**Background**

City and trekking bicycles are sold with flat pedals for ordinary shoes. Bicycle makers want a two-sided pedal that works whichever face comes up, sheds rain and can be serviced in any workshop. This brief covers the left pedal.

We make bicycle components. In-house we have presswork, die casting, injection moulding, CNC turning and milling, tube and wire bending, welding and assembly. Regular suppliers do forging, cold forming, extrusion, heat treatment, grinding, plating and painting, and sell standard bearings, seals and fasteners.

**Goals**

- A tread of at least 80 mm along the spindle and 90 mm fore and aft, gripping a wet sole on both faces.
- Mass no more than 190 g.
- End play under 0.1 mm when set. Play can be taken up and grease renewed with common hand tools.
- Factory cost of 1.60 euros or less.

**Constraints**

- Volume: 300,000 left pedals a year.
- Crank: 9/16 inch x 20 left-hand thread, in an eye 12 mm thick. Nothing may stand out behind the eye.
- Fitted with a 15 mm pedal spanner, jaws up to 7 mm thick, at 40 N m.
- Projection from the crank's face no more than 120 mm, so that the pedal clears the road in a bend.
- Height over the grips no more than 36 mm.
- Strength: a rider standing on it puts on 1,000 N. It must pass the ISO 4210 pedal tests, which include a static 1,500 N at the middle of the tread.
- An amber reflector faces forward and another backward, whichever tread is up, each at least 1 mm behind the pedal's edge.
- Used outdoors all year, in rain and road salt.

# The design

**What the rider's weight does**

The pedal is a cantilever. I put the middle of the tread 61 mm from the crank's face, so the 1,500 N test load bends the spindle with about 93 N m just inside the crank. The body must turn freely all the way round, with a foot keeping it level. The bearings therefore take radial load, and must also stop the body sliding along the spindle either way.

**Two ball rows, far apart**

Both bearings could sit on a short stub near the crank, which would save steel. With the inner row 41.1 mm from the load and the rows 30 mm apart, the outer row would carry 1,500 x 41.1 / 30 = 2,055 N. I run the spindle through the whole body instead. The rows are then 73.7 mm apart and the outer one carries 836 N, the inner one 664 N.

Plain bushes are cheapest, but wear opens their play and nothing takes it up. Cartridge bearings would fit: a 24 mm ring in 3 mm walls needs 30 mm of height. They cost more than loose balls, and need something extra to hold them endwise. The cost aim settles it: cup-and-cone bearings with loose 3.175 mm balls. The two rows face opposite ways at 45 degrees, so together they locate the body in both directions, and one screwed cone sets the play of both.

Thirteen balls go on a 14.2 mm circle; a fourteenth would need 14.3 mm. All tracks have a 1.7 mm radius, a little larger than the ball's 1.59 mm. I estimate about 3,800 MPa on the most loaded ball at 1,500 N, still to be tested, so the tracks must be fully hard.

**A spindle that tapers with its load**

A solid spindle would weigh 102 g and bring the pedal to 207 g, 17 g too many. A 7 mm blind bore, 70 mm deep from the crank end, takes 21 g out of its core.

At the inner track the moment is 1,500 x 41.1 = 61.6 N m. A 10.95 mm shank with this bore has a section modulus of 107 mm³, which gives about 575 MPa. A shank of 7.94 mm, the tip's size, would see, even if solid, about 1,250 MPa there, more than the steel's core can bear. Toward the outer row the moment falls away, so the last 42 mm before the tip thread tapers down to 7.94 mm and saves mass. The bore ends where the taper still leaves 1.6 mm of wall, at about 360 MPa. At the crank, the 12.6 mm relief behind the thread sees 93 N m / 178 mm³ = about 520 MPa. The steel's core yields at about 600 MPa, so the track has only 4% in hand. Tightening to 40 N m adds roughly 14 kN of pull, or 160 MPa, and takes the relief over. Unless a sum of the clamped joint shows the collar taking enough of the bending, the spindle needs a stronger steel.

The steel is 16MnCr5, case hardened, which gives a hard track on a tough core. At the track the wall round the bore is 2 mm thick, so a case 0.6 mm deep on both its faces leaves 0.8 mm of core. Turned from 18.8 mm bar, about 60% of the metal would become chips, even before the bore. At 300,000 a year I have it cold headed, with both threads and the collar's grooves rolled. Only the relief is turned, the bore drilled, the slot and the flats' run-outs milled, and the track ground. A black e-coat keeps off salt. It reaches only a little way into the bore, so wax is sprayed in there.

The collar has flats 14.9 mm apart and 8.3 mm long, in a 13 mm space between body and crank. Its straight grooves mark a left pedal. The circling load tends to tighten a left-hand thread on this side.

**The body: plastic, because of mass**

The steel parts alone come to about 102 g. The body has about 70 cm³ of material. In die-cast aluminium, even at two thirds of that volume, it would weigh 126 g and take the pedal to 232 g. Polypropylene with 30% glass brings the body to about 79 g. Glass-filled nylon is stronger, but costs more and takes up water.

The body is 93 mm long and 100 mm wide, with two decks joined by a central barrel, side walls and end members. The barrel bends most under the load: 836 N x 32.6 mm = 27 N m on roughly 950 mm³, or about 29 MPa, against a short-term strength of about 70 MPa. Weld lines and fatigue are still to be worked out.

Steel pins would grip well, but sixteen a pedal is nearly five million screws a year. I mould the grip in: each tread has eight studs 3 mm high, six wedge teeth and a field of pimples. The tread is hollow along the spindle, so the end studs stand 1.2 mm higher than the middle of the deck would put them.

**One mould, six directions**

The lower deck is the upper one turned half round the spindle, so both faces feel alike. Two mould halves form treads and windows. Two end slides form the bore and the pockets beside the bearings, so the bore steps down from both ends and is narrowest, 11.8 mm, at the middle. Two side slides form the reflector seats. Four flutes in the bore core out the barrel's corners, which would otherwise be thick and sink.

**Holding hard cups in soft plastic**

Balls can't run on polypropylene, so a steel cup is pressed into each end against a shoulder. The two cups are alike, 600,000 a year, which suits drawing from strip, then case hardening and grinding. The seat is 0.1 mm tight, and eight small ribs in it are 0.4 mm tight, to keep the grip when the seat is moulded large. Creep will loosen both; what grip remains has to be calculated.

**Setting the play and keeping it**

The cone screws on the tip, and a quarter turn moves it 0.24 mm. A nut tightened straight on to it would drag it round and spoil the setting. A washer between them has a tab in a slot in the spindle, so it can't turn. The cone has a 13 mm hexagon and the nut an 11 mm one.

**Rain at two ends**

The outer end gets a soft LDPE cap with a bead, pushed in by thumb and prised out at a notch. At the crank end a rubber seal would add a piece and drag. I use a greased labyrinth round the cup's rim, 0.4 mm wide along the axis and 0.28 mm across it.

**Reflectors that stay dry and stay in**

Reflective film is cheap but scuffs and peels. A prism lens lasts longer, but needs dry air behind its prisms. Each acrylic lens is therefore welded round its rim to an ABS holder, whose two split pegs snap through the side wall. The lens face sits 2 mm behind the decks' edge.

**Bought parts**

Only the 26 chromium steel balls are bought, as a stock size.

**Order of assembly**

Weld the lenses to their holders. Press both cups into the body. Load 13 balls in grease on the crank side and put the spindle in; its shank just passes inside the ring of balls. Turn the tip upward, load the outer 13 balls and run the cone in to light contact. Add washer and locknut, check the play, push in the cap and snap in the reflectors.

**Check against the brief**

- Tread: met, 93 x 100 mm against 80 x 90 mm. Wet grip: to be tested.
- Mass: met as drawn, about 185 g against 190 g. The 3 g I allow for a denser grade of the body's compound and the grease is a guess, so first samples must be weighed.
- End play: met when set, since the cone adjusts without steps and 0.1 mm is 37 degrees of its turn. Grease and play can be reached with a screwdriver and two sockets.
- Cost: not costed, and must be before release, against 1.60 euros. Loose balls, drawn cups, a headed spindle and moulded studs serve it. Drilling and waxing the spindle's bore add to it.
- Volume: the processes suit 300,000 a year; the number of mould cavities isn't settled.
- Crank: flush at nominal size only, 12 mm in a 12 mm eye, so the end must be shortened by both tolerances. Relief and chamfer leave about 8.4 mm of full thread.
- Spanner: met, with 8.3 mm of flat for 7 mm jaws. The 40 N m is to be tested.
- Projection: met, 107 mm of 120 mm to the cap's crown.
- Height: met, 32 mm of 36 mm over the studs and teeth.
- Strength: not shown. The tightened spindle is over its core's yield by the sum above, and its notches and fatigue aren't worked out. The ISO 4210 tests are to be done.
- Reflectors: position met, 2 mm behind the edge where 1 mm is asked. Their brightness is to be tested.
- Rain and salt: to be tested. The labyrinth depends on its grease.

Weak spots remain in the mouldings too. The mould halves shut on each other in the windows at 1 degree, where 3 is usual, so they will wear sooner; more lean would change the visible walls. Until they lean 3 degrees or get hard, changeable inserts, this stays open. The cap's grip and the reflector barbs' hold both depend on moulding scatter, so I want both pulled on first samples.

design.py (build123d, millimetres) builds the pieces and their assembly, and ends with product, the parts list, where each made piece names the folder of its shop programs.

FILE: design.py
"""Left plastic platform pedal on two cup-and-cone bearings."""
from math import radians, sin, sqrt, tan

from build123d import *


# Body: x runs along the spindle, 0 at the crank-side face.
# The lower deck is the upper one turned half round x
LENGTH, WIDTH = 93, 100
END_BOW_R, CRANK_CORNER_R, OUTER_CORNER_R, EDGE_R = 200, 10, 6, 1.5
MID_X = -48  # middle of the tread and the reflectors
TREAD_Z, TREAD_R = 11.8, 480  # the tread is hollow along the spindle
FACET, FACET_ANGLE = 10, 35  # the narrow rail's corner by the crank is bevelled
DRAFT, SLIDE_DRAFT = 1, 0.6
WINDOW_X, WINDOW_L, WINDOW_SLANT, WINDOW_R = -46, 73.5, 15, 5
HOUSING_Y, HOUSING_R = 10.5, 8  # the edge by the barrel of the narrow rail's window, and its outer corner
BOSS_X, BOSS_L, BOSS_DS = -73, 7.5, (18.8, 28)  # a cone keeps a full wall behind the outer cup
WIDE_RAIL_Y, NARROW_RAIL_Y = 31, 38
BARREL_Y, BARREL_Z, BARREL_R, BLEND_R = 10.2, 10.6, 6.5, 1.2
GAP = 16.6  # between the decks, at MID_X
WINDOW_FLOOR = 0.1 - GAP / 2  # each deck's windows run down to the other deck, but beside the barrel only to its middle
POCKET_Y, POCKET_W, POCKET_H, POCKET_R, POCKET_DEPTH = 18.3, 10.4, 17.2, 5.5, 20
RIB_Y, WALL_IN, WALL_OUT = 27.5, 39.6, 45.5
WALL_END_X, WALL_BEVEL, POST_X0, POST_X1 = -81, 4, -24, -16
CORING_Y, CORING_W, CORING_H, CORING_DEPTH = 45.5, 4.4, 17.8, 6.5
CORE_REACH = 20  # how far the cores stand out of the body
STUD_PITCH, STUD_YS, STUD_D, STUD_H = 22.5, (-42, 44), 4.4, 3
OVAL_L, OVAL_W, OVAL_Y, OVAL_FLOOR = 12, 7.6, 41, 7.6
TOOTH_DX, TOOTH_Y, TOOTH_PITCH, TOOTH_BASE, TOOTH_TOP = 37.7, 3.7, 7.7, (4.3, 6.4), (2.8, 3)
PIMPLE_PITCH, PIMPLE_D, PIMPLE_TIP_D, PIMPLE_H, PIMPLE_MARGIN = 2.75, 1.4, 0.8, 1.1, 2.5
FIELD_X, FIELD_DX, FIELD_SLANT = -44.5, 31.5, 40  # where the pimples spread on to the end members
MARK_DX, MARK_YS, MARK_D, MARK_DEPTH = 39, (-23.5, 21), 5, 0.25  # ejector marks
INSERT_AT, INSERT_D = (-5.5, -11), 6  # the face of the mould's date insert
SEAM_H, SEAM_DEPTH = 18, 0.25  # the slide's face leaves two seams across the crank end
GATE_W, GATE_H = 5, 1.8  # a flat pad for the gate on the lower deck's far edge
MOUTH_D = 20.6
BORE_D = 11.8  # at MID_X; its ends are the flat shoulders that the cups seat on
FLUTE_W, FLUTE_R, FLUTE_ANGLE = 4.4, 9, 57  # four flutes core out the barrel's corners
VOID_D, VOID_Y, VOID_Z, VOID_XS = 2.8, 10, 9.7, (-10, -80)  # blind holes keep the housings' corners from sinking

# Bearings
BALL_D, BALLS, RACE_R, BALL_PLAY = 3.175, 13, 1.7, 0.01
CUP_D, CUP_T, CUP_H, CUP_HOLE = 20.4, 1.47, 6.6, 12  # the wall as ground
SEAT_D, CRUSH_RIBS, CRUSH_D, CUP_GRIP = CUP_D - 0.1, 8, 1.2, 0.4  # the seat is 0.1 tight, and its ribs keep the grip when it is moulded large
INNER_SEAT_X, OUTER_SEAT_X = -10, -77.5
CUP_ARC_R = CUP_D / 2 - CUP_T - RACE_R
CONTACT = (RACE_R - BALL_D / 2 - BALL_PLAY) * sin(radians(45))  # from a race's centre to the ball's
BALL_R, BALL_Z = CUP_ARC_R + CONTACT, CUP_T + RACE_R - CONTACT  # above the cup's seat
TRACK_R, TRACK_Z = BALL_R + CONTACT, BALL_Z - CONTACT
SHANK_R = TRACK_R - RACE_R

CRANK_D, CRANK_PITCH = 14.28, 1.27  # 9/16 x 20 pedal thread, left-handed
SHOULDER_Z, CRANK_L, CRANK_CHAMFER = 13, 12, 0.75
RELIEF_D, RELIEF_L, RELIEF_R = 12.6, 2, 1
THREAD_Z = SHOULDER_Z + RELIEF_L + (CRANK_D - RELIEF_D) / 2
COLLAR_D, COLLAR_Z = 18.8, -3
FLATS, FLAT_Z, RUNOUT_ANGLE = 14.9, 4.7, 30  # for a 15 mm spanner
GROOVES, GROOVE_STEP, GROOVE_D, GROOVE_DEPTH = 10, 10, 2.4, 0.2  # a rolled knurl, the sign of a left pedal
GROOVE_ANGLES = [(i - (GROOVES - 1) / 2) * GROOVE_STEP for i in range(GROOVES)]
GROOVE_R = (COLLAR_D + GROOVE_D) / 2 - GROOVE_DEPTH
SHIELD_D = 16.9  # with the collar's back it makes a greased labyrinth round the cup's rim
TIP_D, TIP_PITCH, TIP_Z, TIP_L, TAPER_L = 7.94, 0.977, -92.4, 15, 42  # 5/16 x 26 cycle thread
SLOT_W, SLOT_DEPTH, SLOT_L = 2.381, 1.2, 9
DRILL_D, DRILL_L, DRILL_ANGLE = 7, 70, 118  # a blind bore from the crank end saves mass

# Adjustment and cap
CONE_AF, CONE_HEX_H, CONE_FLANGE_H, CONE_NOSE = 13, 3.4, 1.4, 0.6
CONE_H = CONE_HEX_H + CONE_FLANGE_H + RACE_R + CONE_NOSE
CONE_X = OUTER_SEAT_X - TRACK_Z + CONE_NOSE - CONE_H
WASHER_D, WASHER_HOLE, WASHER_T, TAB_W, TAB_R = 12.8, 8.25, 0.91, 2, 3.1
NUT_AF, NUT_H = 11, 4
CAP_D, CAP_RIM, CAP_DOME, CAP_WALL = 23, 1.2, 2.6, 1.1
SKIRT_T, SKIRT_L, BEAD_Z, BEAD_LAND, CAP_GRIP = 0.9, 4.8, 2.8, 0.3, 0.4  # a thumb pushes the soft skirt in, and its bead seals in the mouth
PRY_W, PRY_DEPTH = 4, 1  # a screwdriver gets under the rim here
CAP_X = -LENGTH + 1.6  # the rim is sunk flush

# Reflector: its z points out of the side wall, 0 at the lens's rim
LENS_L, LENS_W, LENS_H, LENS_FACE, LENS_Y = 47, 11, 2.4, 1.1, 45.4
LENS_RIM, PRISM, PRISM_LAND = 1.2, 1.9, 0.1
PLATE_T, PAD_H, FIT = 1.1, 0.3, 0.15
GATE_SETBACK = 0.5  # the plate's gated end stops short under the lens, so the gate's vestige clears the seat
PEG_PITCH, PEG_OFFSET, PEG_L, PEG_W = 27, 2.4, 4.4, 3
PRONG_ROOT, PRONG_T, PRONG_R = 1.2, 0.95, 0.3  # each peg is two tapered prongs with rounded roots
BARB, BARB_RAMP, BARB_LAND, BARB_L = 0.38, 30, 0.2, 1.2
BARB_DRAW = 0.08  # the barbs' sloping backs keep the prongs sprung by this much, and draw the plate home
HOLE_DRAFT = 5  # the peg holes narrow to the pegs' size at the wall's inner face
PEG_NECK = LENS_Y - PLATE_T - WALL_IN - PEG_PITCH / 2 * tan(radians(SLIDE_DRAFT))
BARB_Z = -PLATE_T - PEG_NECK - (BARB - BARB_DRAW) / tan(radians(BARB_RAMP))  # the barbs' crest

HALF_TURN = Rot(180, 0, 0)
ON_BASE = (Align.CENTER, Align.CENTER, Align.MIN)


def tread_z(x):
    return TREAD_Z + TREAD_R - sqrt(TREAD_R**2 - (x - MID_X) ** 2)


STUDS = [(MID_X + (i - 1.5) * STUD_PITCH, y) for i in range(4) for y in STUD_YS]
OVALS = [(MID_X + i * STUD_PITCH, OVAL_Y) for i in (-1, 0, 1)]
GRIP_Z = tread_z(STUDS[-1][0]) + STUD_H  # the tops of the end studs and the teeth


def outline():
    with BuildSketch() as plan:
        Rectangle(LENGTH + 1, WIDTH, align=(Align.MAX, Align.CENTER))
        with Locations((END_BOW_R - LENGTH, 0)):
            Circle(END_BOW_R, mode=Mode.INTERSECT)
        fillet(plan.vertices().filter_by(lambda v: v.X < MID_X and abs(v.Y) > RIB_Y), OUTER_CORNER_R)
        fillet(plan.vertices().group_by(Axis.X)[-1], CRANK_CORNER_R)
    return plan.sketch


def window(y0, y1):
    """A window that narrows from y0 down to y1."""
    wide = WINDOW_L / 2
    narrow = wide - (y0 - y1) * tan(radians(WINDOW_SLANT))
    with BuildSketch() as opening:
        with Locations((WINDOW_X, 0)):
            Polygon((-wide, y0), (-narrow, y1), (narrow, y1), (wide, y0), align=None)
        outer, *corners = opening.vertices().filter_by(lambda v: v.Y > 0 or y0 < 0).sort_by(Axis.X)
        fillet(corners, WINDOW_R)
        fillet(opening.vertices().sort_by_distance(outer)[0], HOUSING_R if y0 < 0 else WINDOW_R)
    return opening.sketch


def pimple_spots():
    """A diagonal grid over both rails, clear of edges, studs and ovals."""
    with BuildSketch() as field:
        for side, rail_y in ((1, WIDE_RAIL_Y), (-1, NARROW_RAIL_Y)):
            y = rail_y + PIMPLE_D * 0.7
            corner_y = y - (LENGTH / 2 - FIELD_DX) * tan(radians(FIELD_SLANT))
            half = [(FIELD_DX, y), (LENGTH / 2, corner_y), (LENGTH / 2, WIDTH)]
            points = [(FIELD_X + dx, side * v) for dx, v in half + [(-dx, v) for dx, v in half[::-1]]]
            Polygon(*points[::side], align=None)
        add(offset(outline(), -PIMPLE_MARGIN, mode=Mode.PRIVATE), mode=Mode.INTERSECT)
        add(offset(window(WIDE_RAIL_Y, 0), PIMPLE_D, mode=Mode.PRIVATE), mode=Mode.SUBTRACT)
        with Locations(STUDS):
            Circle(STUD_D / 2 + PIMPLE_D * 0.7, mode=Mode.SUBTRACT)
        with Locations(OVALS):
            SlotOverall(OVAL_L + PIMPLE_D * 1.4, OVAL_W + PIMPLE_D * 1.4, mode=Mode.SUBTRACT)
        with Locations((0, -WIDTH / 2)):
            RegularPolygon(FACET + PIMPLE_MARGIN, 4, mode=Mode.SUBTRACT)
    step, faces = PIMPLE_PITCH / 2, field.faces()
    grid = [(MID_X + i * step, (j + 0.5) * step) for i in range(-35, 35) for j in range(-36, 36) if (i + j) % 2]
    return [(x, y, tread_z(x)) for x, y in grid if any(f.is_inside((x, y)) for f in faces)]


def end_core(way):
    """The room cored out from the crank end (way 1) or the outer end (-1): open corners, pockets and bore."""
    face_x, seat_x, void_x = (0, INNER_SEAT_X, VOID_XS[0]) if way > 0 else (-LENGTH, OUTER_SEAT_X, VOID_XS[1])
    out_x, lean = face_x + way * CORE_REACH, tan(radians(SLIDE_DRAFT))

    def draw_out(x):
        extrude(amount=abs(out_x - x), taper=-SLIDE_DRAFT)

    def across(x):
        return Plane((x, 0, 0), x_dir=(0, 1, 0), z_dir=(way, 0, 0))

    with BuildPart() as core:
        # the gap between the decks, from the rib outward, less the side wall
        with BuildSketch(across(MID_X)):
            with Locations((RIB_Y, 0)):
                Rectangle(WIDTH / 2 + 5 - RIB_Y, GAP, align=(Align.MIN, Align.CENTER))
        draw_out(MID_X)
        heel, toe = (POST_X1, POST_X1) if way > 0 else (WALL_END_X + WALL_BEVEL, WALL_END_X)
        wall = [(MID_X, WALL_IN), (heel, WALL_IN + abs(heel - MID_X) * lean), (toe, WALL_OUT - 1.5), (toe, WIDTH), (MID_X, WIDTH)]
        with BuildSketch():
            Polygon(*wall[::way], align=None)
        extrude(amount=GAP, both=True, mode=Mode.SUBTRACT)
        # the pocket beside the housing, the hollow in the post, the face between the seams, the blind holes
        with BuildSketch(across(face_x - way * POCKET_DEPTH)) as pocket:
            with Locations((POCKET_Y, 0)):
                Rectangle(POCKET_W, POCKET_H)
            fillet(pocket.vertices().group_by(Axis.X)[0], POCKET_R)
        draw_out(face_x - way * POCKET_DEPTH)
        if way > 0:
            with BuildSketch(across(POST_X1 - CORING_DEPTH)):
                with Locations((CORING_Y, 0)):
                    Rectangle(CORING_W, CORING_H)
            draw_out(POST_X1 - CORING_DEPTH)
            with BuildSketch(across(-SEAM_DEPTH)):
                Rectangle(WIDTH / 2, SEAM_H, align=(Align.MIN, Align.CENTER))
            draw_out(-SEAM_DEPTH)
        with BuildSketch(across(void_x)):
            with Locations((VOID_Y, VOID_Z), (VOID_Y, -VOID_Z)):
                Circle(VOID_D / 2)
        draw_out(void_x)
        mirror(about=Plane.XZ)
        # the mouth, the cup's ribbed seat, the fluted bore, and the recess for the cap with its pry notch
        seat_r, corner = SEAT_D / 2, RACE_R + CUP_T + (SEAT_D - CUP_D) / 2
        seat, out = abs(seat_x - MID_X), abs(out_x - MID_X)
        with BuildSketch(Plane((MID_X, 0, 0), x_dir=(way, 0, 0), z_dir=(0, 0, way))) as bore:
            Polygon((0, 0), (out, 0), (out, MOUTH_D / 2), (seat + CUP_H + 0.4, MOUTH_D / 2), (seat + CUP_H, seat_r),
                    (seat, seat_r), (seat, BORE_D / 2 + seat * lean), (0, BORE_D / 2), align=None)
            fillet(bore.vertices().sort_by_distance((seat, seat_r))[0], corner)
        revolve(axis=Axis.X)
        with BuildSketch(across(seat_x)):
            with PolarLocations((CUP_D - CUP_GRIP + CRUSH_D) / 2, CRUSH_RIBS, 180 / CRUSH_RIBS):
                Circle(CRUSH_D / 2)
        extrude(amount=CUP_H, mode=Mode.SUBTRACT)
        with BuildSketch(across(MID_X)):
            for angle in (FLUTE_ANGLE, -FLUTE_ANGLE):
                SlotOverall(2 * FLUTE_R, FLUTE_W, rotation=angle)
        extrude(amount=seat + corner, taper=-SLIDE_DRAFT)
        if way < 0:
            with BuildSketch(across(CAP_X)):
                Circle(CAP_D / 2 + FIT)
            draw_out(CAP_X)
            with BuildSketch(across(CAP_X + PRY_DEPTH)):
                Rectangle(POCKET_Y, PRY_W, align=(Align.MIN, Align.CENTER))
            draw_out(CAP_X + PRY_DEPTH)
    return core.part


def side_core():
    """The room cored out from the +y side: the recess between the decks, the reflector's seat and its peg holes."""
    def along(y):
        return Plane((MID_X, y, 0), x_dir=(1, 0, 0), z_dir=(0, 1, 0))

    with BuildPart() as core:
        with BuildSketch(along(WALL_OUT)):
            with Locations(((WALL_END_X + POST_X0) / 2 - MID_X, 0)):
                Rectangle(POST_X0 - WALL_END_X, GAP + 0.4)
        extrude(amount=WIDTH / 2 + CORE_REACH - WALL_OUT, taper=-DRAFT)
        with BuildSketch(along(LENS_Y - PLATE_T)):
            Rectangle(LENS_L + 2 * FIT, LENS_W + 2 * FIT)
        extrude(amount=WALL_OUT - LENS_Y + PLATE_T, taper=-DRAFT)
        with BuildSketch(along(LENS_Y - PLATE_T - PEG_NECK)) as throats:
            with Locations((-PEG_PITCH / 2, -PEG_OFFSET), (PEG_PITCH / 2, -PEG_OFFSET)):
                Rectangle(PEG_L, PEG_W + FIT)
        extrude(amount=PEG_NECK, taper=-HOLE_DRAFT)
        extrude(throats.sketch, amount=-0.5)
    return core.part


def window_core():
    """The room cored out from above: both windows, and the blended recess over the barrel."""
    depth = GRIP_Z - WINDOW_FLOOR
    with BuildPart() as core:
        extrude(Pos(Z=WINDOW_FLOOR) * window(WIDE_RAIL_Y, -BARREL_Y - 2 * BLEND_R), amount=depth, taper=-DRAFT)
        with BuildSketch(Plane.YZ) as barrel:
            with Locations((0, WINDOW_FLOOR)):
                Trapezoid(2 * BARREL_Y, BARREL_Z - WINDOW_FLOOR, 90 - DRAFT, align=(Align.CENTER, Align.MIN))
            fillet(barrel.vertices().group_by(Axis.Y)[-1], BARREL_R)
        extrude(amount=-LENGTH, mode=Mode.SUBTRACT)
        fillet(core.faces().filter_by_position(Axis.Z, BARREL_Z - 0.1, BARREL_Z + 0.1).edges() - core.edges().filter_by(Axis.X), BLEND_R)
        extrude(Pos(Z=WINDOW_FLOOR) * window(-HOUSING_Y, -NARROW_RAIL_Y), amount=depth, taper=-DRAFT)
        Box(LENGTH, 2 * POCKET_Y, GAP, align=(Align.MAX, Align.CENTER, Align.MAX), mode=Mode.SUBTRACT)
        with Locations(Location((BOSS_X, 0, 0), (0, -90, 0))):
            Cone(BOSS_DS[0] / 2, BOSS_DS[1] / 2, BOSS_L, align=ON_BASE, mode=Mode.SUBTRACT)
    return core.part


def make_body():
    with BuildPart() as deck:
        extrude(outline(), amount=GRIP_Z, taper=DRAFT)
        with Locations(Location((MID_X, 0, TREAD_Z + TREAD_R), (90, 0, 0))):
            Cylinder(TREAD_R, 2 * WIDTH, mode=Mode.SUBTRACT)
        fillet(deck.faces().sort_by(Axis.Z)[-1].edges(), EDGE_R)
        facet = Location((-FACET / 2, (FACET - WIDTH) / 2, tread_z(-FACET / 2))) * Rot(0, 0, 45) * Rot(FACET_ANGLE, 0, 0)
        split(bisect_by=Plane(facet), keep=Keep.BOTTOM)
        with BuildSketch(Plane.XY.offset(OVAL_FLOOR)):
            with Locations(OVALS):
                SlotOverall(OVAL_L, OVAL_W)
        extrude(amount=GRIP_Z, taper=-DRAFT, mode=Mode.SUBTRACT)

    with BuildPart() as stud:
        Cone(STUD_D / 2 + 0.1, STUD_D / 2 - 0.5, STUD_H + 0.5, align=(Align.CENTER, Align.CENTER, Align.MAX))
        fillet(stud.edges().sort_by(Axis.Z)[-1], 0.5)
    with BuildPart() as tooth:
        with BuildSketch(Plane.XY.offset(tread_z(WINDOW_X - TOOTH_DX) - 0.6)):
            Rectangle(*TOOTH_BASE)
        with BuildSketch(Plane.XY.offset(GRIP_Z)):
            Rectangle(*TOOTH_TOP)
        loft()
    pimple = Pos(Z=PIMPLE_H / 2 - 0.15) * Cone(PIMPLE_D / 2, PIMPLE_TIP_D / 2, PIMPLE_H + 0.3)
    grips = [Pos(x, y, tread_z(x) + STUD_H) * stud.part for x, y in STUDS]
    grips += [Location((WINDOW_X + side * TOOTH_DX, TOOTH_Y, 0), -side * WINDOW_SLANT) * Pos(Y=i * TOOTH_PITCH) * tooth.part
              for side in (-1, 1) for i in (-1, 0, 1)]
    grips += [Pos(spot) * pimple for spot in pimple_spots()]

    with BuildPart() as body:
        add([deck.part, HALF_TURN * deck.part])
        with Locations((MID_X, WIDTH / 2, -GAP / 2)):
            Box(GATE_W, 1, GATE_H, align=(Align.CENTER, Align.MAX, Align.MAX))
        for core in (window_core(), HALF_TURN * window_core(), end_core(1), end_core(-1), side_core(), HALF_TURN * side_core()):
            add(core, mode=Mode.SUBTRACT)
        marks = [(x, y, tread_z(x) - MARK_DEPTH) for x in (WINDOW_X - MARK_DX, WINDOW_X + MARK_DX) for y in MARK_YS]
        with Locations(marks):
            Cylinder(MARK_D / 2, 1, align=ON_BASE, mode=Mode.SUBTRACT)
        with Locations((*INSERT_AT, tread_z(INSERT_AT[0]) - MARK_DEPTH - 0.1)):
            Cylinder(INSERT_D / 2, 1, align=ON_BASE, mode=Mode.SUBTRACT)
        add(grips + [HALF_TURN * grip for grip in grips])
    return body.part


def make_spindle():
    end, track, root = SHOULDER_Z + CRANK_L, INNER_SEAT_X + TRACK_Z, TIP_Z + TIP_L
    drill_tip = end - DRILL_L - DRILL_D / 2 / tan(radians(DRILL_ANGLE / 2))
    with BuildPart() as spindle:
        with BuildSketch(Plane.XZ) as profile:
            Polygon((0, TIP_Z), (TIP_D / 2, TIP_Z), (TIP_D / 2, root), (SHANK_R, root + TAPER_L), (SHANK_R, track + RACE_R),
                    (SHIELD_D / 2, track + RACE_R), (SHIELD_D / 2, COLLAR_Z), (COLLAR_D / 2, COLLAR_Z), (COLLAR_D / 2, SHOULDER_Z),
                    (RELIEF_D / 2, SHOULDER_Z), (RELIEF_D / 2, SHOULDER_Z + RELIEF_L), (CRANK_D / 2, THREAD_Z),
                    (CRANK_D / 2, end), (DRILL_D / 2, end), (DRILL_D / 2, end - DRILL_L), (0, drill_tip), align=None)

            def corner(r, z):
                return profile.vertices().sort_by_distance((r, z))[0]

            fillet(corner(SHANK_R, track + RACE_R), RACE_R)
            fillet([corner(COLLAR_D / 2, COLLAR_Z), corner(COLLAR_D / 2, SHOULDER_Z)], 0.5)
            fillet([corner(RELIEF_D / 2, SHOULDER_Z), corner(RELIEF_D / 2, SHOULDER_Z + RELIEF_L)], RELIEF_R)
            chamfer(corner(TIP_D / 2, TIP_Z), 0.7)
            chamfer(corner(CRANK_D / 2, end), CRANK_CHAMFER)
        revolve(axis=Axis.Z)
        with BuildSketch(Plane.YZ):
            runout = FLAT_Z - FLATS / 2 / tan(radians(RUNOUT_ANGLE))
            Polygon((FLATS / 2, SHOULDER_Z), (FLATS / 2, FLAT_Z), (FLATS, runout), (FLATS, SHOULDER_Z), align=None)
            mirror(about=Plane.YZ)
        extrude(amount=COLLAR_D, both=True, mode=Mode.SUBTRACT)
        with BuildSketch(Plane.XY.offset(FLAT_Z)):
            with Locations([Rot(Z=half + angle) * Pos(X=GROOVE_R) for half in (0, 180) for angle in GROOVE_ANGLES]):
                Circle(GROOVE_D / 2)
        extrude(amount=SHOULDER_Z - FLAT_Z, mode=Mode.SUBTRACT)
        with BuildSketch(Plane.YZ.offset(SLOT_DEPTH - TIP_D / 2)):
            with Locations((0, TIP_Z)):
                SlotOverall(2 * SLOT_L, SLOT_W, rotation=90)
        extrude(amount=-SLOT_DEPTH, mode=Mode.SUBTRACT)
    return spindle.part


def make_cup():
    with BuildPart() as cup:
        Cylinder(CUP_D / 2, CUP_H, align=ON_BASE)
        fillet(cup.edges().sort_by(Axis.Z)[0], RACE_R + CUP_T)
        offset(amount=-CUP_T, openings=cup.faces().sort_by(Axis.Z)[-1])
        Hole(CUP_HOLE / 2)
    return cup.part


def make_cone():
    flange = CONE_HEX_H + CONE_FLANGE_H
    with BuildPart() as cone:
        with BuildSketch(Plane.XZ) as profile:
            Polygon((0, CONE_HEX_H), (SHIELD_D / 2, CONE_HEX_H), (SHIELD_D / 2, flange), (SHANK_R, flange), (SHANK_R, CONE_H), (0, CONE_H), align=None)
            fillet(profile.vertices().sort_by_distance((SHANK_R, flange))[0], RACE_R)
        revolve(axis=Axis.Z)
        with BuildSketch():
            RegularPolygon(CONE_AF / 2, 6, major_radius=False)
        extrude(amount=CONE_HEX_H)
        Hole(TIP_D / 2)
    return cone.part

def make_washer():
    with BuildPart() as washer:
        with BuildSketch():
            Circle(WASHER_D / 2)
            Circle(WASHER_HOLE / 2, mode=Mode.SUBTRACT)
            with Locations((-TAB_R, 0)):
                Rectangle(WASHER_HOLE / 2 - TAB_R + 0.5, TAB_W, align=(Align.MAX, Align.CENTER))
        extrude(amount=WASHER_T)
    return washer.part


def make_locknut():
    with BuildPart() as nut:
        Cylinder(NUT_AF / sqrt(3), NUT_H, align=ON_BASE)
        chamfer(nut.edges().filter_by(GeomType.CIRCLE), 0.6)
        with BuildSketch():
            RegularPolygon(NUT_AF / 2, 6, major_radius=False)
        extrude(amount=NUT_H, mode=Mode.INTERSECT)
        Hole(TIP_D / 2)
    return nut.part

def make_cap():
    skirt, bead, rim = MOUTH_D / 2 - 0.05, (MOUTH_D + CAP_GRIP) / 2, CAP_D / 2
    inside = skirt - SKIRT_T
    with BuildPart() as cap:
        with BuildSketch(Plane.XZ):
            with BuildLine():
                TangentArc((0, CAP_DOME), (rim - 0.1, CAP_RIM), tangent=(1, 0))
                Polyline((rim - 0.1, CAP_RIM), (rim, 0), (skirt, 0), (skirt, 0.6 - BEAD_Z), (bead, -BEAD_Z), (bead, -BEAD_Z - BEAD_LAND),
                         (skirt - 0.05, -SKIRT_L), (inside + 0.03, -SKIRT_L), (inside - 0.05, CAP_RIM / 2))
                TangentArc((0, CAP_DOME - CAP_WALL), (inside - 0.05, CAP_RIM / 2), tangent=(1, 0))
                Line((0, CAP_DOME - CAP_WALL), (0, CAP_DOME))
            make_face()
        revolve(axis=Axis.Z)
    return cap.part


def make_lens():
    room_l, room_w, roof = LENS_L - 2 * LENS_RIM, LENS_W - 2 * LENS_RIM, LENS_H - LENS_FACE
    edge = PRISM - PRISM_LAND
    with BuildPart() as prism:  # a cube's corner: three faces square to each other
        with BuildSketch():
            RegularPolygon(edge / sqrt(3), 3, rotation=90)
        loft([prism.pending_faces[0], Vertex(0, 0, -edge / sqrt(6))])
    row_w = PRISM * sqrt(3) / 2
    rows, columns = int(room_w / row_w), int(room_l / PRISM) - 1
    with BuildPart() as lens:
        with BuildSketch():
            Rectangle(LENS_L, LENS_W)
        extrude(amount=LENS_H, taper=DRAFT)
        with BuildSketch():
            Rectangle(room_l, room_w)
        extrude(amount=roof, taper=DRAFT, mode=Mode.SUBTRACT)
        with Locations([Location((i * PRISM / 2, (j - (rows - 1) / 2 + (1 if (i + j) % 2 else -1) / 6) * row_w, roof), 180 * (i + j))
                        for i in range(-columns, columns + 1) for j in range(rows)]):
            add(prism.part)
    return lens.part


def make_holder():
    x, heel, nose = PEG_L / 2, BARB_Z + BARB / tan(radians(BARB_RAMP)), BARB_Z - BARB_LAND - BARB_L
    with BuildPart() as holder:
        with BuildSketch():
            with Locations((-GATE_SETBACK / 2, 0)):
                Rectangle(LENS_L - GATE_SETBACK, LENS_W)
        extrude(amount=-PLATE_T)
        with BuildSketch():
            Rectangle(LENS_L - 2 * (LENS_RIM + FIT), LENS_W - 2 * (LENS_RIM + FIT))
        extrude(amount=PAD_H, taper=DRAFT)
        with BuildSketch(mode=Mode.PRIVATE) as peg:
            Polygon((x - PRONG_ROOT, -PLATE_T), (x - PRONG_T, heel), (x - PRONG_T, nose), (x, nose), (x + BARB, BARB_Z - BARB_LAND),
                    (x + BARB, BARB_Z), (x, heel), (x, -PLATE_T), align=None)
            with Locations((x, -PLATE_T)):
                Rectangle(PEG_L, PLATE_T / 2, align=(Align.CENTER, Align.MIN))
            fillet(peg.vertices().filter_by(lambda v: abs(v.Y + PLATE_T) < 0.01 and abs(v.X - x) < 2 * PRONG_T), PRONG_R)
            mirror(about=Plane.YZ)
        with BuildSketch(Plane.XZ.offset(PEG_OFFSET)):
            with GridLocations(PEG_PITCH, 0, 2, 1):
                add(peg.sketch)
        extrude(amount=PEG_W / 2, both=True)
    return holder.part


if __name__ == "__main__":
    axis = Pos(Z=GRIP_Z)
    to_crank, outward = Rot(0, 90, 0), Rot(0, -90, 0)
    inner, outer = axis * Pos(X=INNER_SEAT_X) * to_crank, axis * Pos(X=OUTER_SEAT_X) * outward
    sides = [axis * turn * Location((MID_X, LENS_Y, 0), (-90, 0, 0)) for turn in (Rot(), HALF_TURN)]
    row = [place * Pos(Z=BALL_Z) for place in PolarLocations(BALL_R, BALLS)]
    cup, ball, lens, holder = make_cup(), Sphere(BALL_D / 2), make_lens(), make_holder()
    assembly = Compound(children=[
        axis * make_body(),  # Body-1
        axis * to_crank * make_spindle(),  # Spindle-1
        *[seat * cup for seat in (inner, outer)],  # Cup
        *[seat * place * ball for seat in (inner, outer) for place in row],  # Ball
        axis * Pos(X=CONE_X) * to_crank * make_cone(),  # Cone-1
        axis * Pos(X=CONE_X - WASHER_T) * to_crank * make_washer(),  # Keyed washer-1
        axis * Pos(X=CONE_X - WASHER_T - NUT_H) * to_crank * make_locknut(),  # Locknut-1
        axis * Pos(X=CAP_X) * outward * make_cap(),  # Dust cap-1
        *[side * lens for side in sides],  # Lens
        *[side * holder for side in sides],  # Reflector holder
    ])

    def thread(male, d, pitch, z0, z1):
        return {"male": male, "d": d, "pitch": pitch, "from": [0, 0, z0], "to": [0, 0, z1]}

    balls = [f"Ball-{i + 1}" for i in range(2 * BALLS)]
    product = {
        "name": "Plastic platform pedal, left",
        "yearly": 300000,
        "pieces": {
            "Body": {"folder": "body", "material": "PP-GF30", "finish": "#e03436 plastic"},
            "Spindle": {"folder": "spindle", "material": "case-hardening steel 16MnCr5", "finish": "black paint",
                        "threads": [thread(True, TIP_D, TIP_PITCH, TIP_Z, TIP_Z + TIP_L - 1),
                                    {**thread(True, CRANK_D, CRANK_PITCH, THREAD_Z, SHOULDER_Z + CRANK_L), "left": True}]},
            "Cup": {"folder": "cup", "material": "case-hardening steel 16MnCr5", "finish": "steel"},
            "Ball": {"bought": f"BALL {BALL_D}"},  # the grease that holds them during assembly and fills the crank-side gap is left out
            "Cone": {"folder": "cone", "material": "case-hardening steel 16MnCr5", "finish": "steel",
                     "threads": [thread(False, TIP_D, TIP_PITCH, 0, CONE_H)]},
            "Keyed washer": {"folder": "keyed_washer", "material": "spring steel", "finish": "blackened steel"},
            "Locknut": {"folder": "locknut", "material": "cold-heading steel C10C", "finish": "zinc steel",
                        "threads": [thread(False, TIP_D, TIP_PITCH, 0, NUT_H)]},
            "Dust cap": {"folder": "dust_cap", "material": "LDPE", "finish": "black plastic", "flexible": True},  # only its skirt gives
            "Lens": {"folder": "lens", "material": "acrylic", "finish": "#d9821a plastic"},
            "Reflector holder": {"folder": "reflector_holder", "material": "ABS", "finish": "black plastic"},
        },
        "bodies": {
            "spindle": ["Spindle-1", "Cone-1", "Keyed washer-1", "Locknut-1"],
            "platform": ["Body-1", "Cup-1", "Cup-2", "Dust cap-1", "Lens-1", "Lens-2", "Reflector holder-1", "Reflector holder-2",
                         *balls],  # the balls roll round at about 0.6 of the body's speed
        },
        "joins": [
            ["Cup-1", "Body-1", "press"], ["Cup-2", "Body-1", "press"], ["Dust cap-1", "Body-1", "press"],
            *[[f"Lens-{i}", f"Reflector holder-{i}", "weld"] for i in (1, 2)],  # ultrasonic; the ridge that melts is left out
            *[[f"Reflector holder-{i}", "Body-1", "snap"] for i in (1, 2)],
        ],
        "joints": [{"name": "spin", "type": "hinge", "on": "spindle", "moves": "platform", "at": [MID_X, 0, GRIP_Z], "axis": [1, 0, 0],
                    "holds_by": "hand"}],  # it spins freely, and the rider's foot keeps it level
        "order": [
            *[{"group": f"reflector {i}", "steps": [{"put": [f"Reflector holder-{i}"]}, {"put": [f"Lens-{i}"], "from": [0, side, 0], "travel": 10}]}
              for i, side in ((1, 1), (2, -1))],
            {"put": ["Body-1"]},
            {"put": ["Cup-1"], "from": [1, 0, 0], "travel": 20},
            {"put": ["Cup-2"], "from": [-1, 0, 0], "travel": 25},
            *[{"put": [name], "from": [1, 0, 0], "travel": 20} for name in balls[:BALLS]],
            {"put": ["Spindle-1"], "from": [1, 0, 0], "travel": 100},
            *[{"put": [name], "from": [-1, 0, 0], "travel": 25} for name in (*balls[BALLS:], "Cone-1", "Keyed washer-1", "Locknut-1", "Dust cap-1")],
            {"put": ["@reflector 1"], "from": [0, 1, 0], "travel": 20},
            {"put": ["@reflector 2"], "from": [0, -1, 0], "travel": 20},
        ],
        "show": [{"move": {"spin": 25}, "seconds": 1}, {"move": {"spin": -25}, "seconds": 1}, {"move": {"spin": 720}, "seconds": 4, "steady": True}],
        "stands": False,
        "mounted": ["Spindle-1"],  # screwed into the left crank
        "part_of": "bicycle",
        "carries": [{"on": ["Body-1"], "newtons": 1000}],  # a rider standing on it; 1.5 times this is the test load
        "spec": {"grams": 190, "mates": [["Spindle-1", "9/16-20 LH"]],
                 "loads": [{"on": "Body-1", "newtons": 1000, "way": [0, 0, -1], "at": [MID_X, 0, GRIP_Z + BARREL_Z]}]},
    }
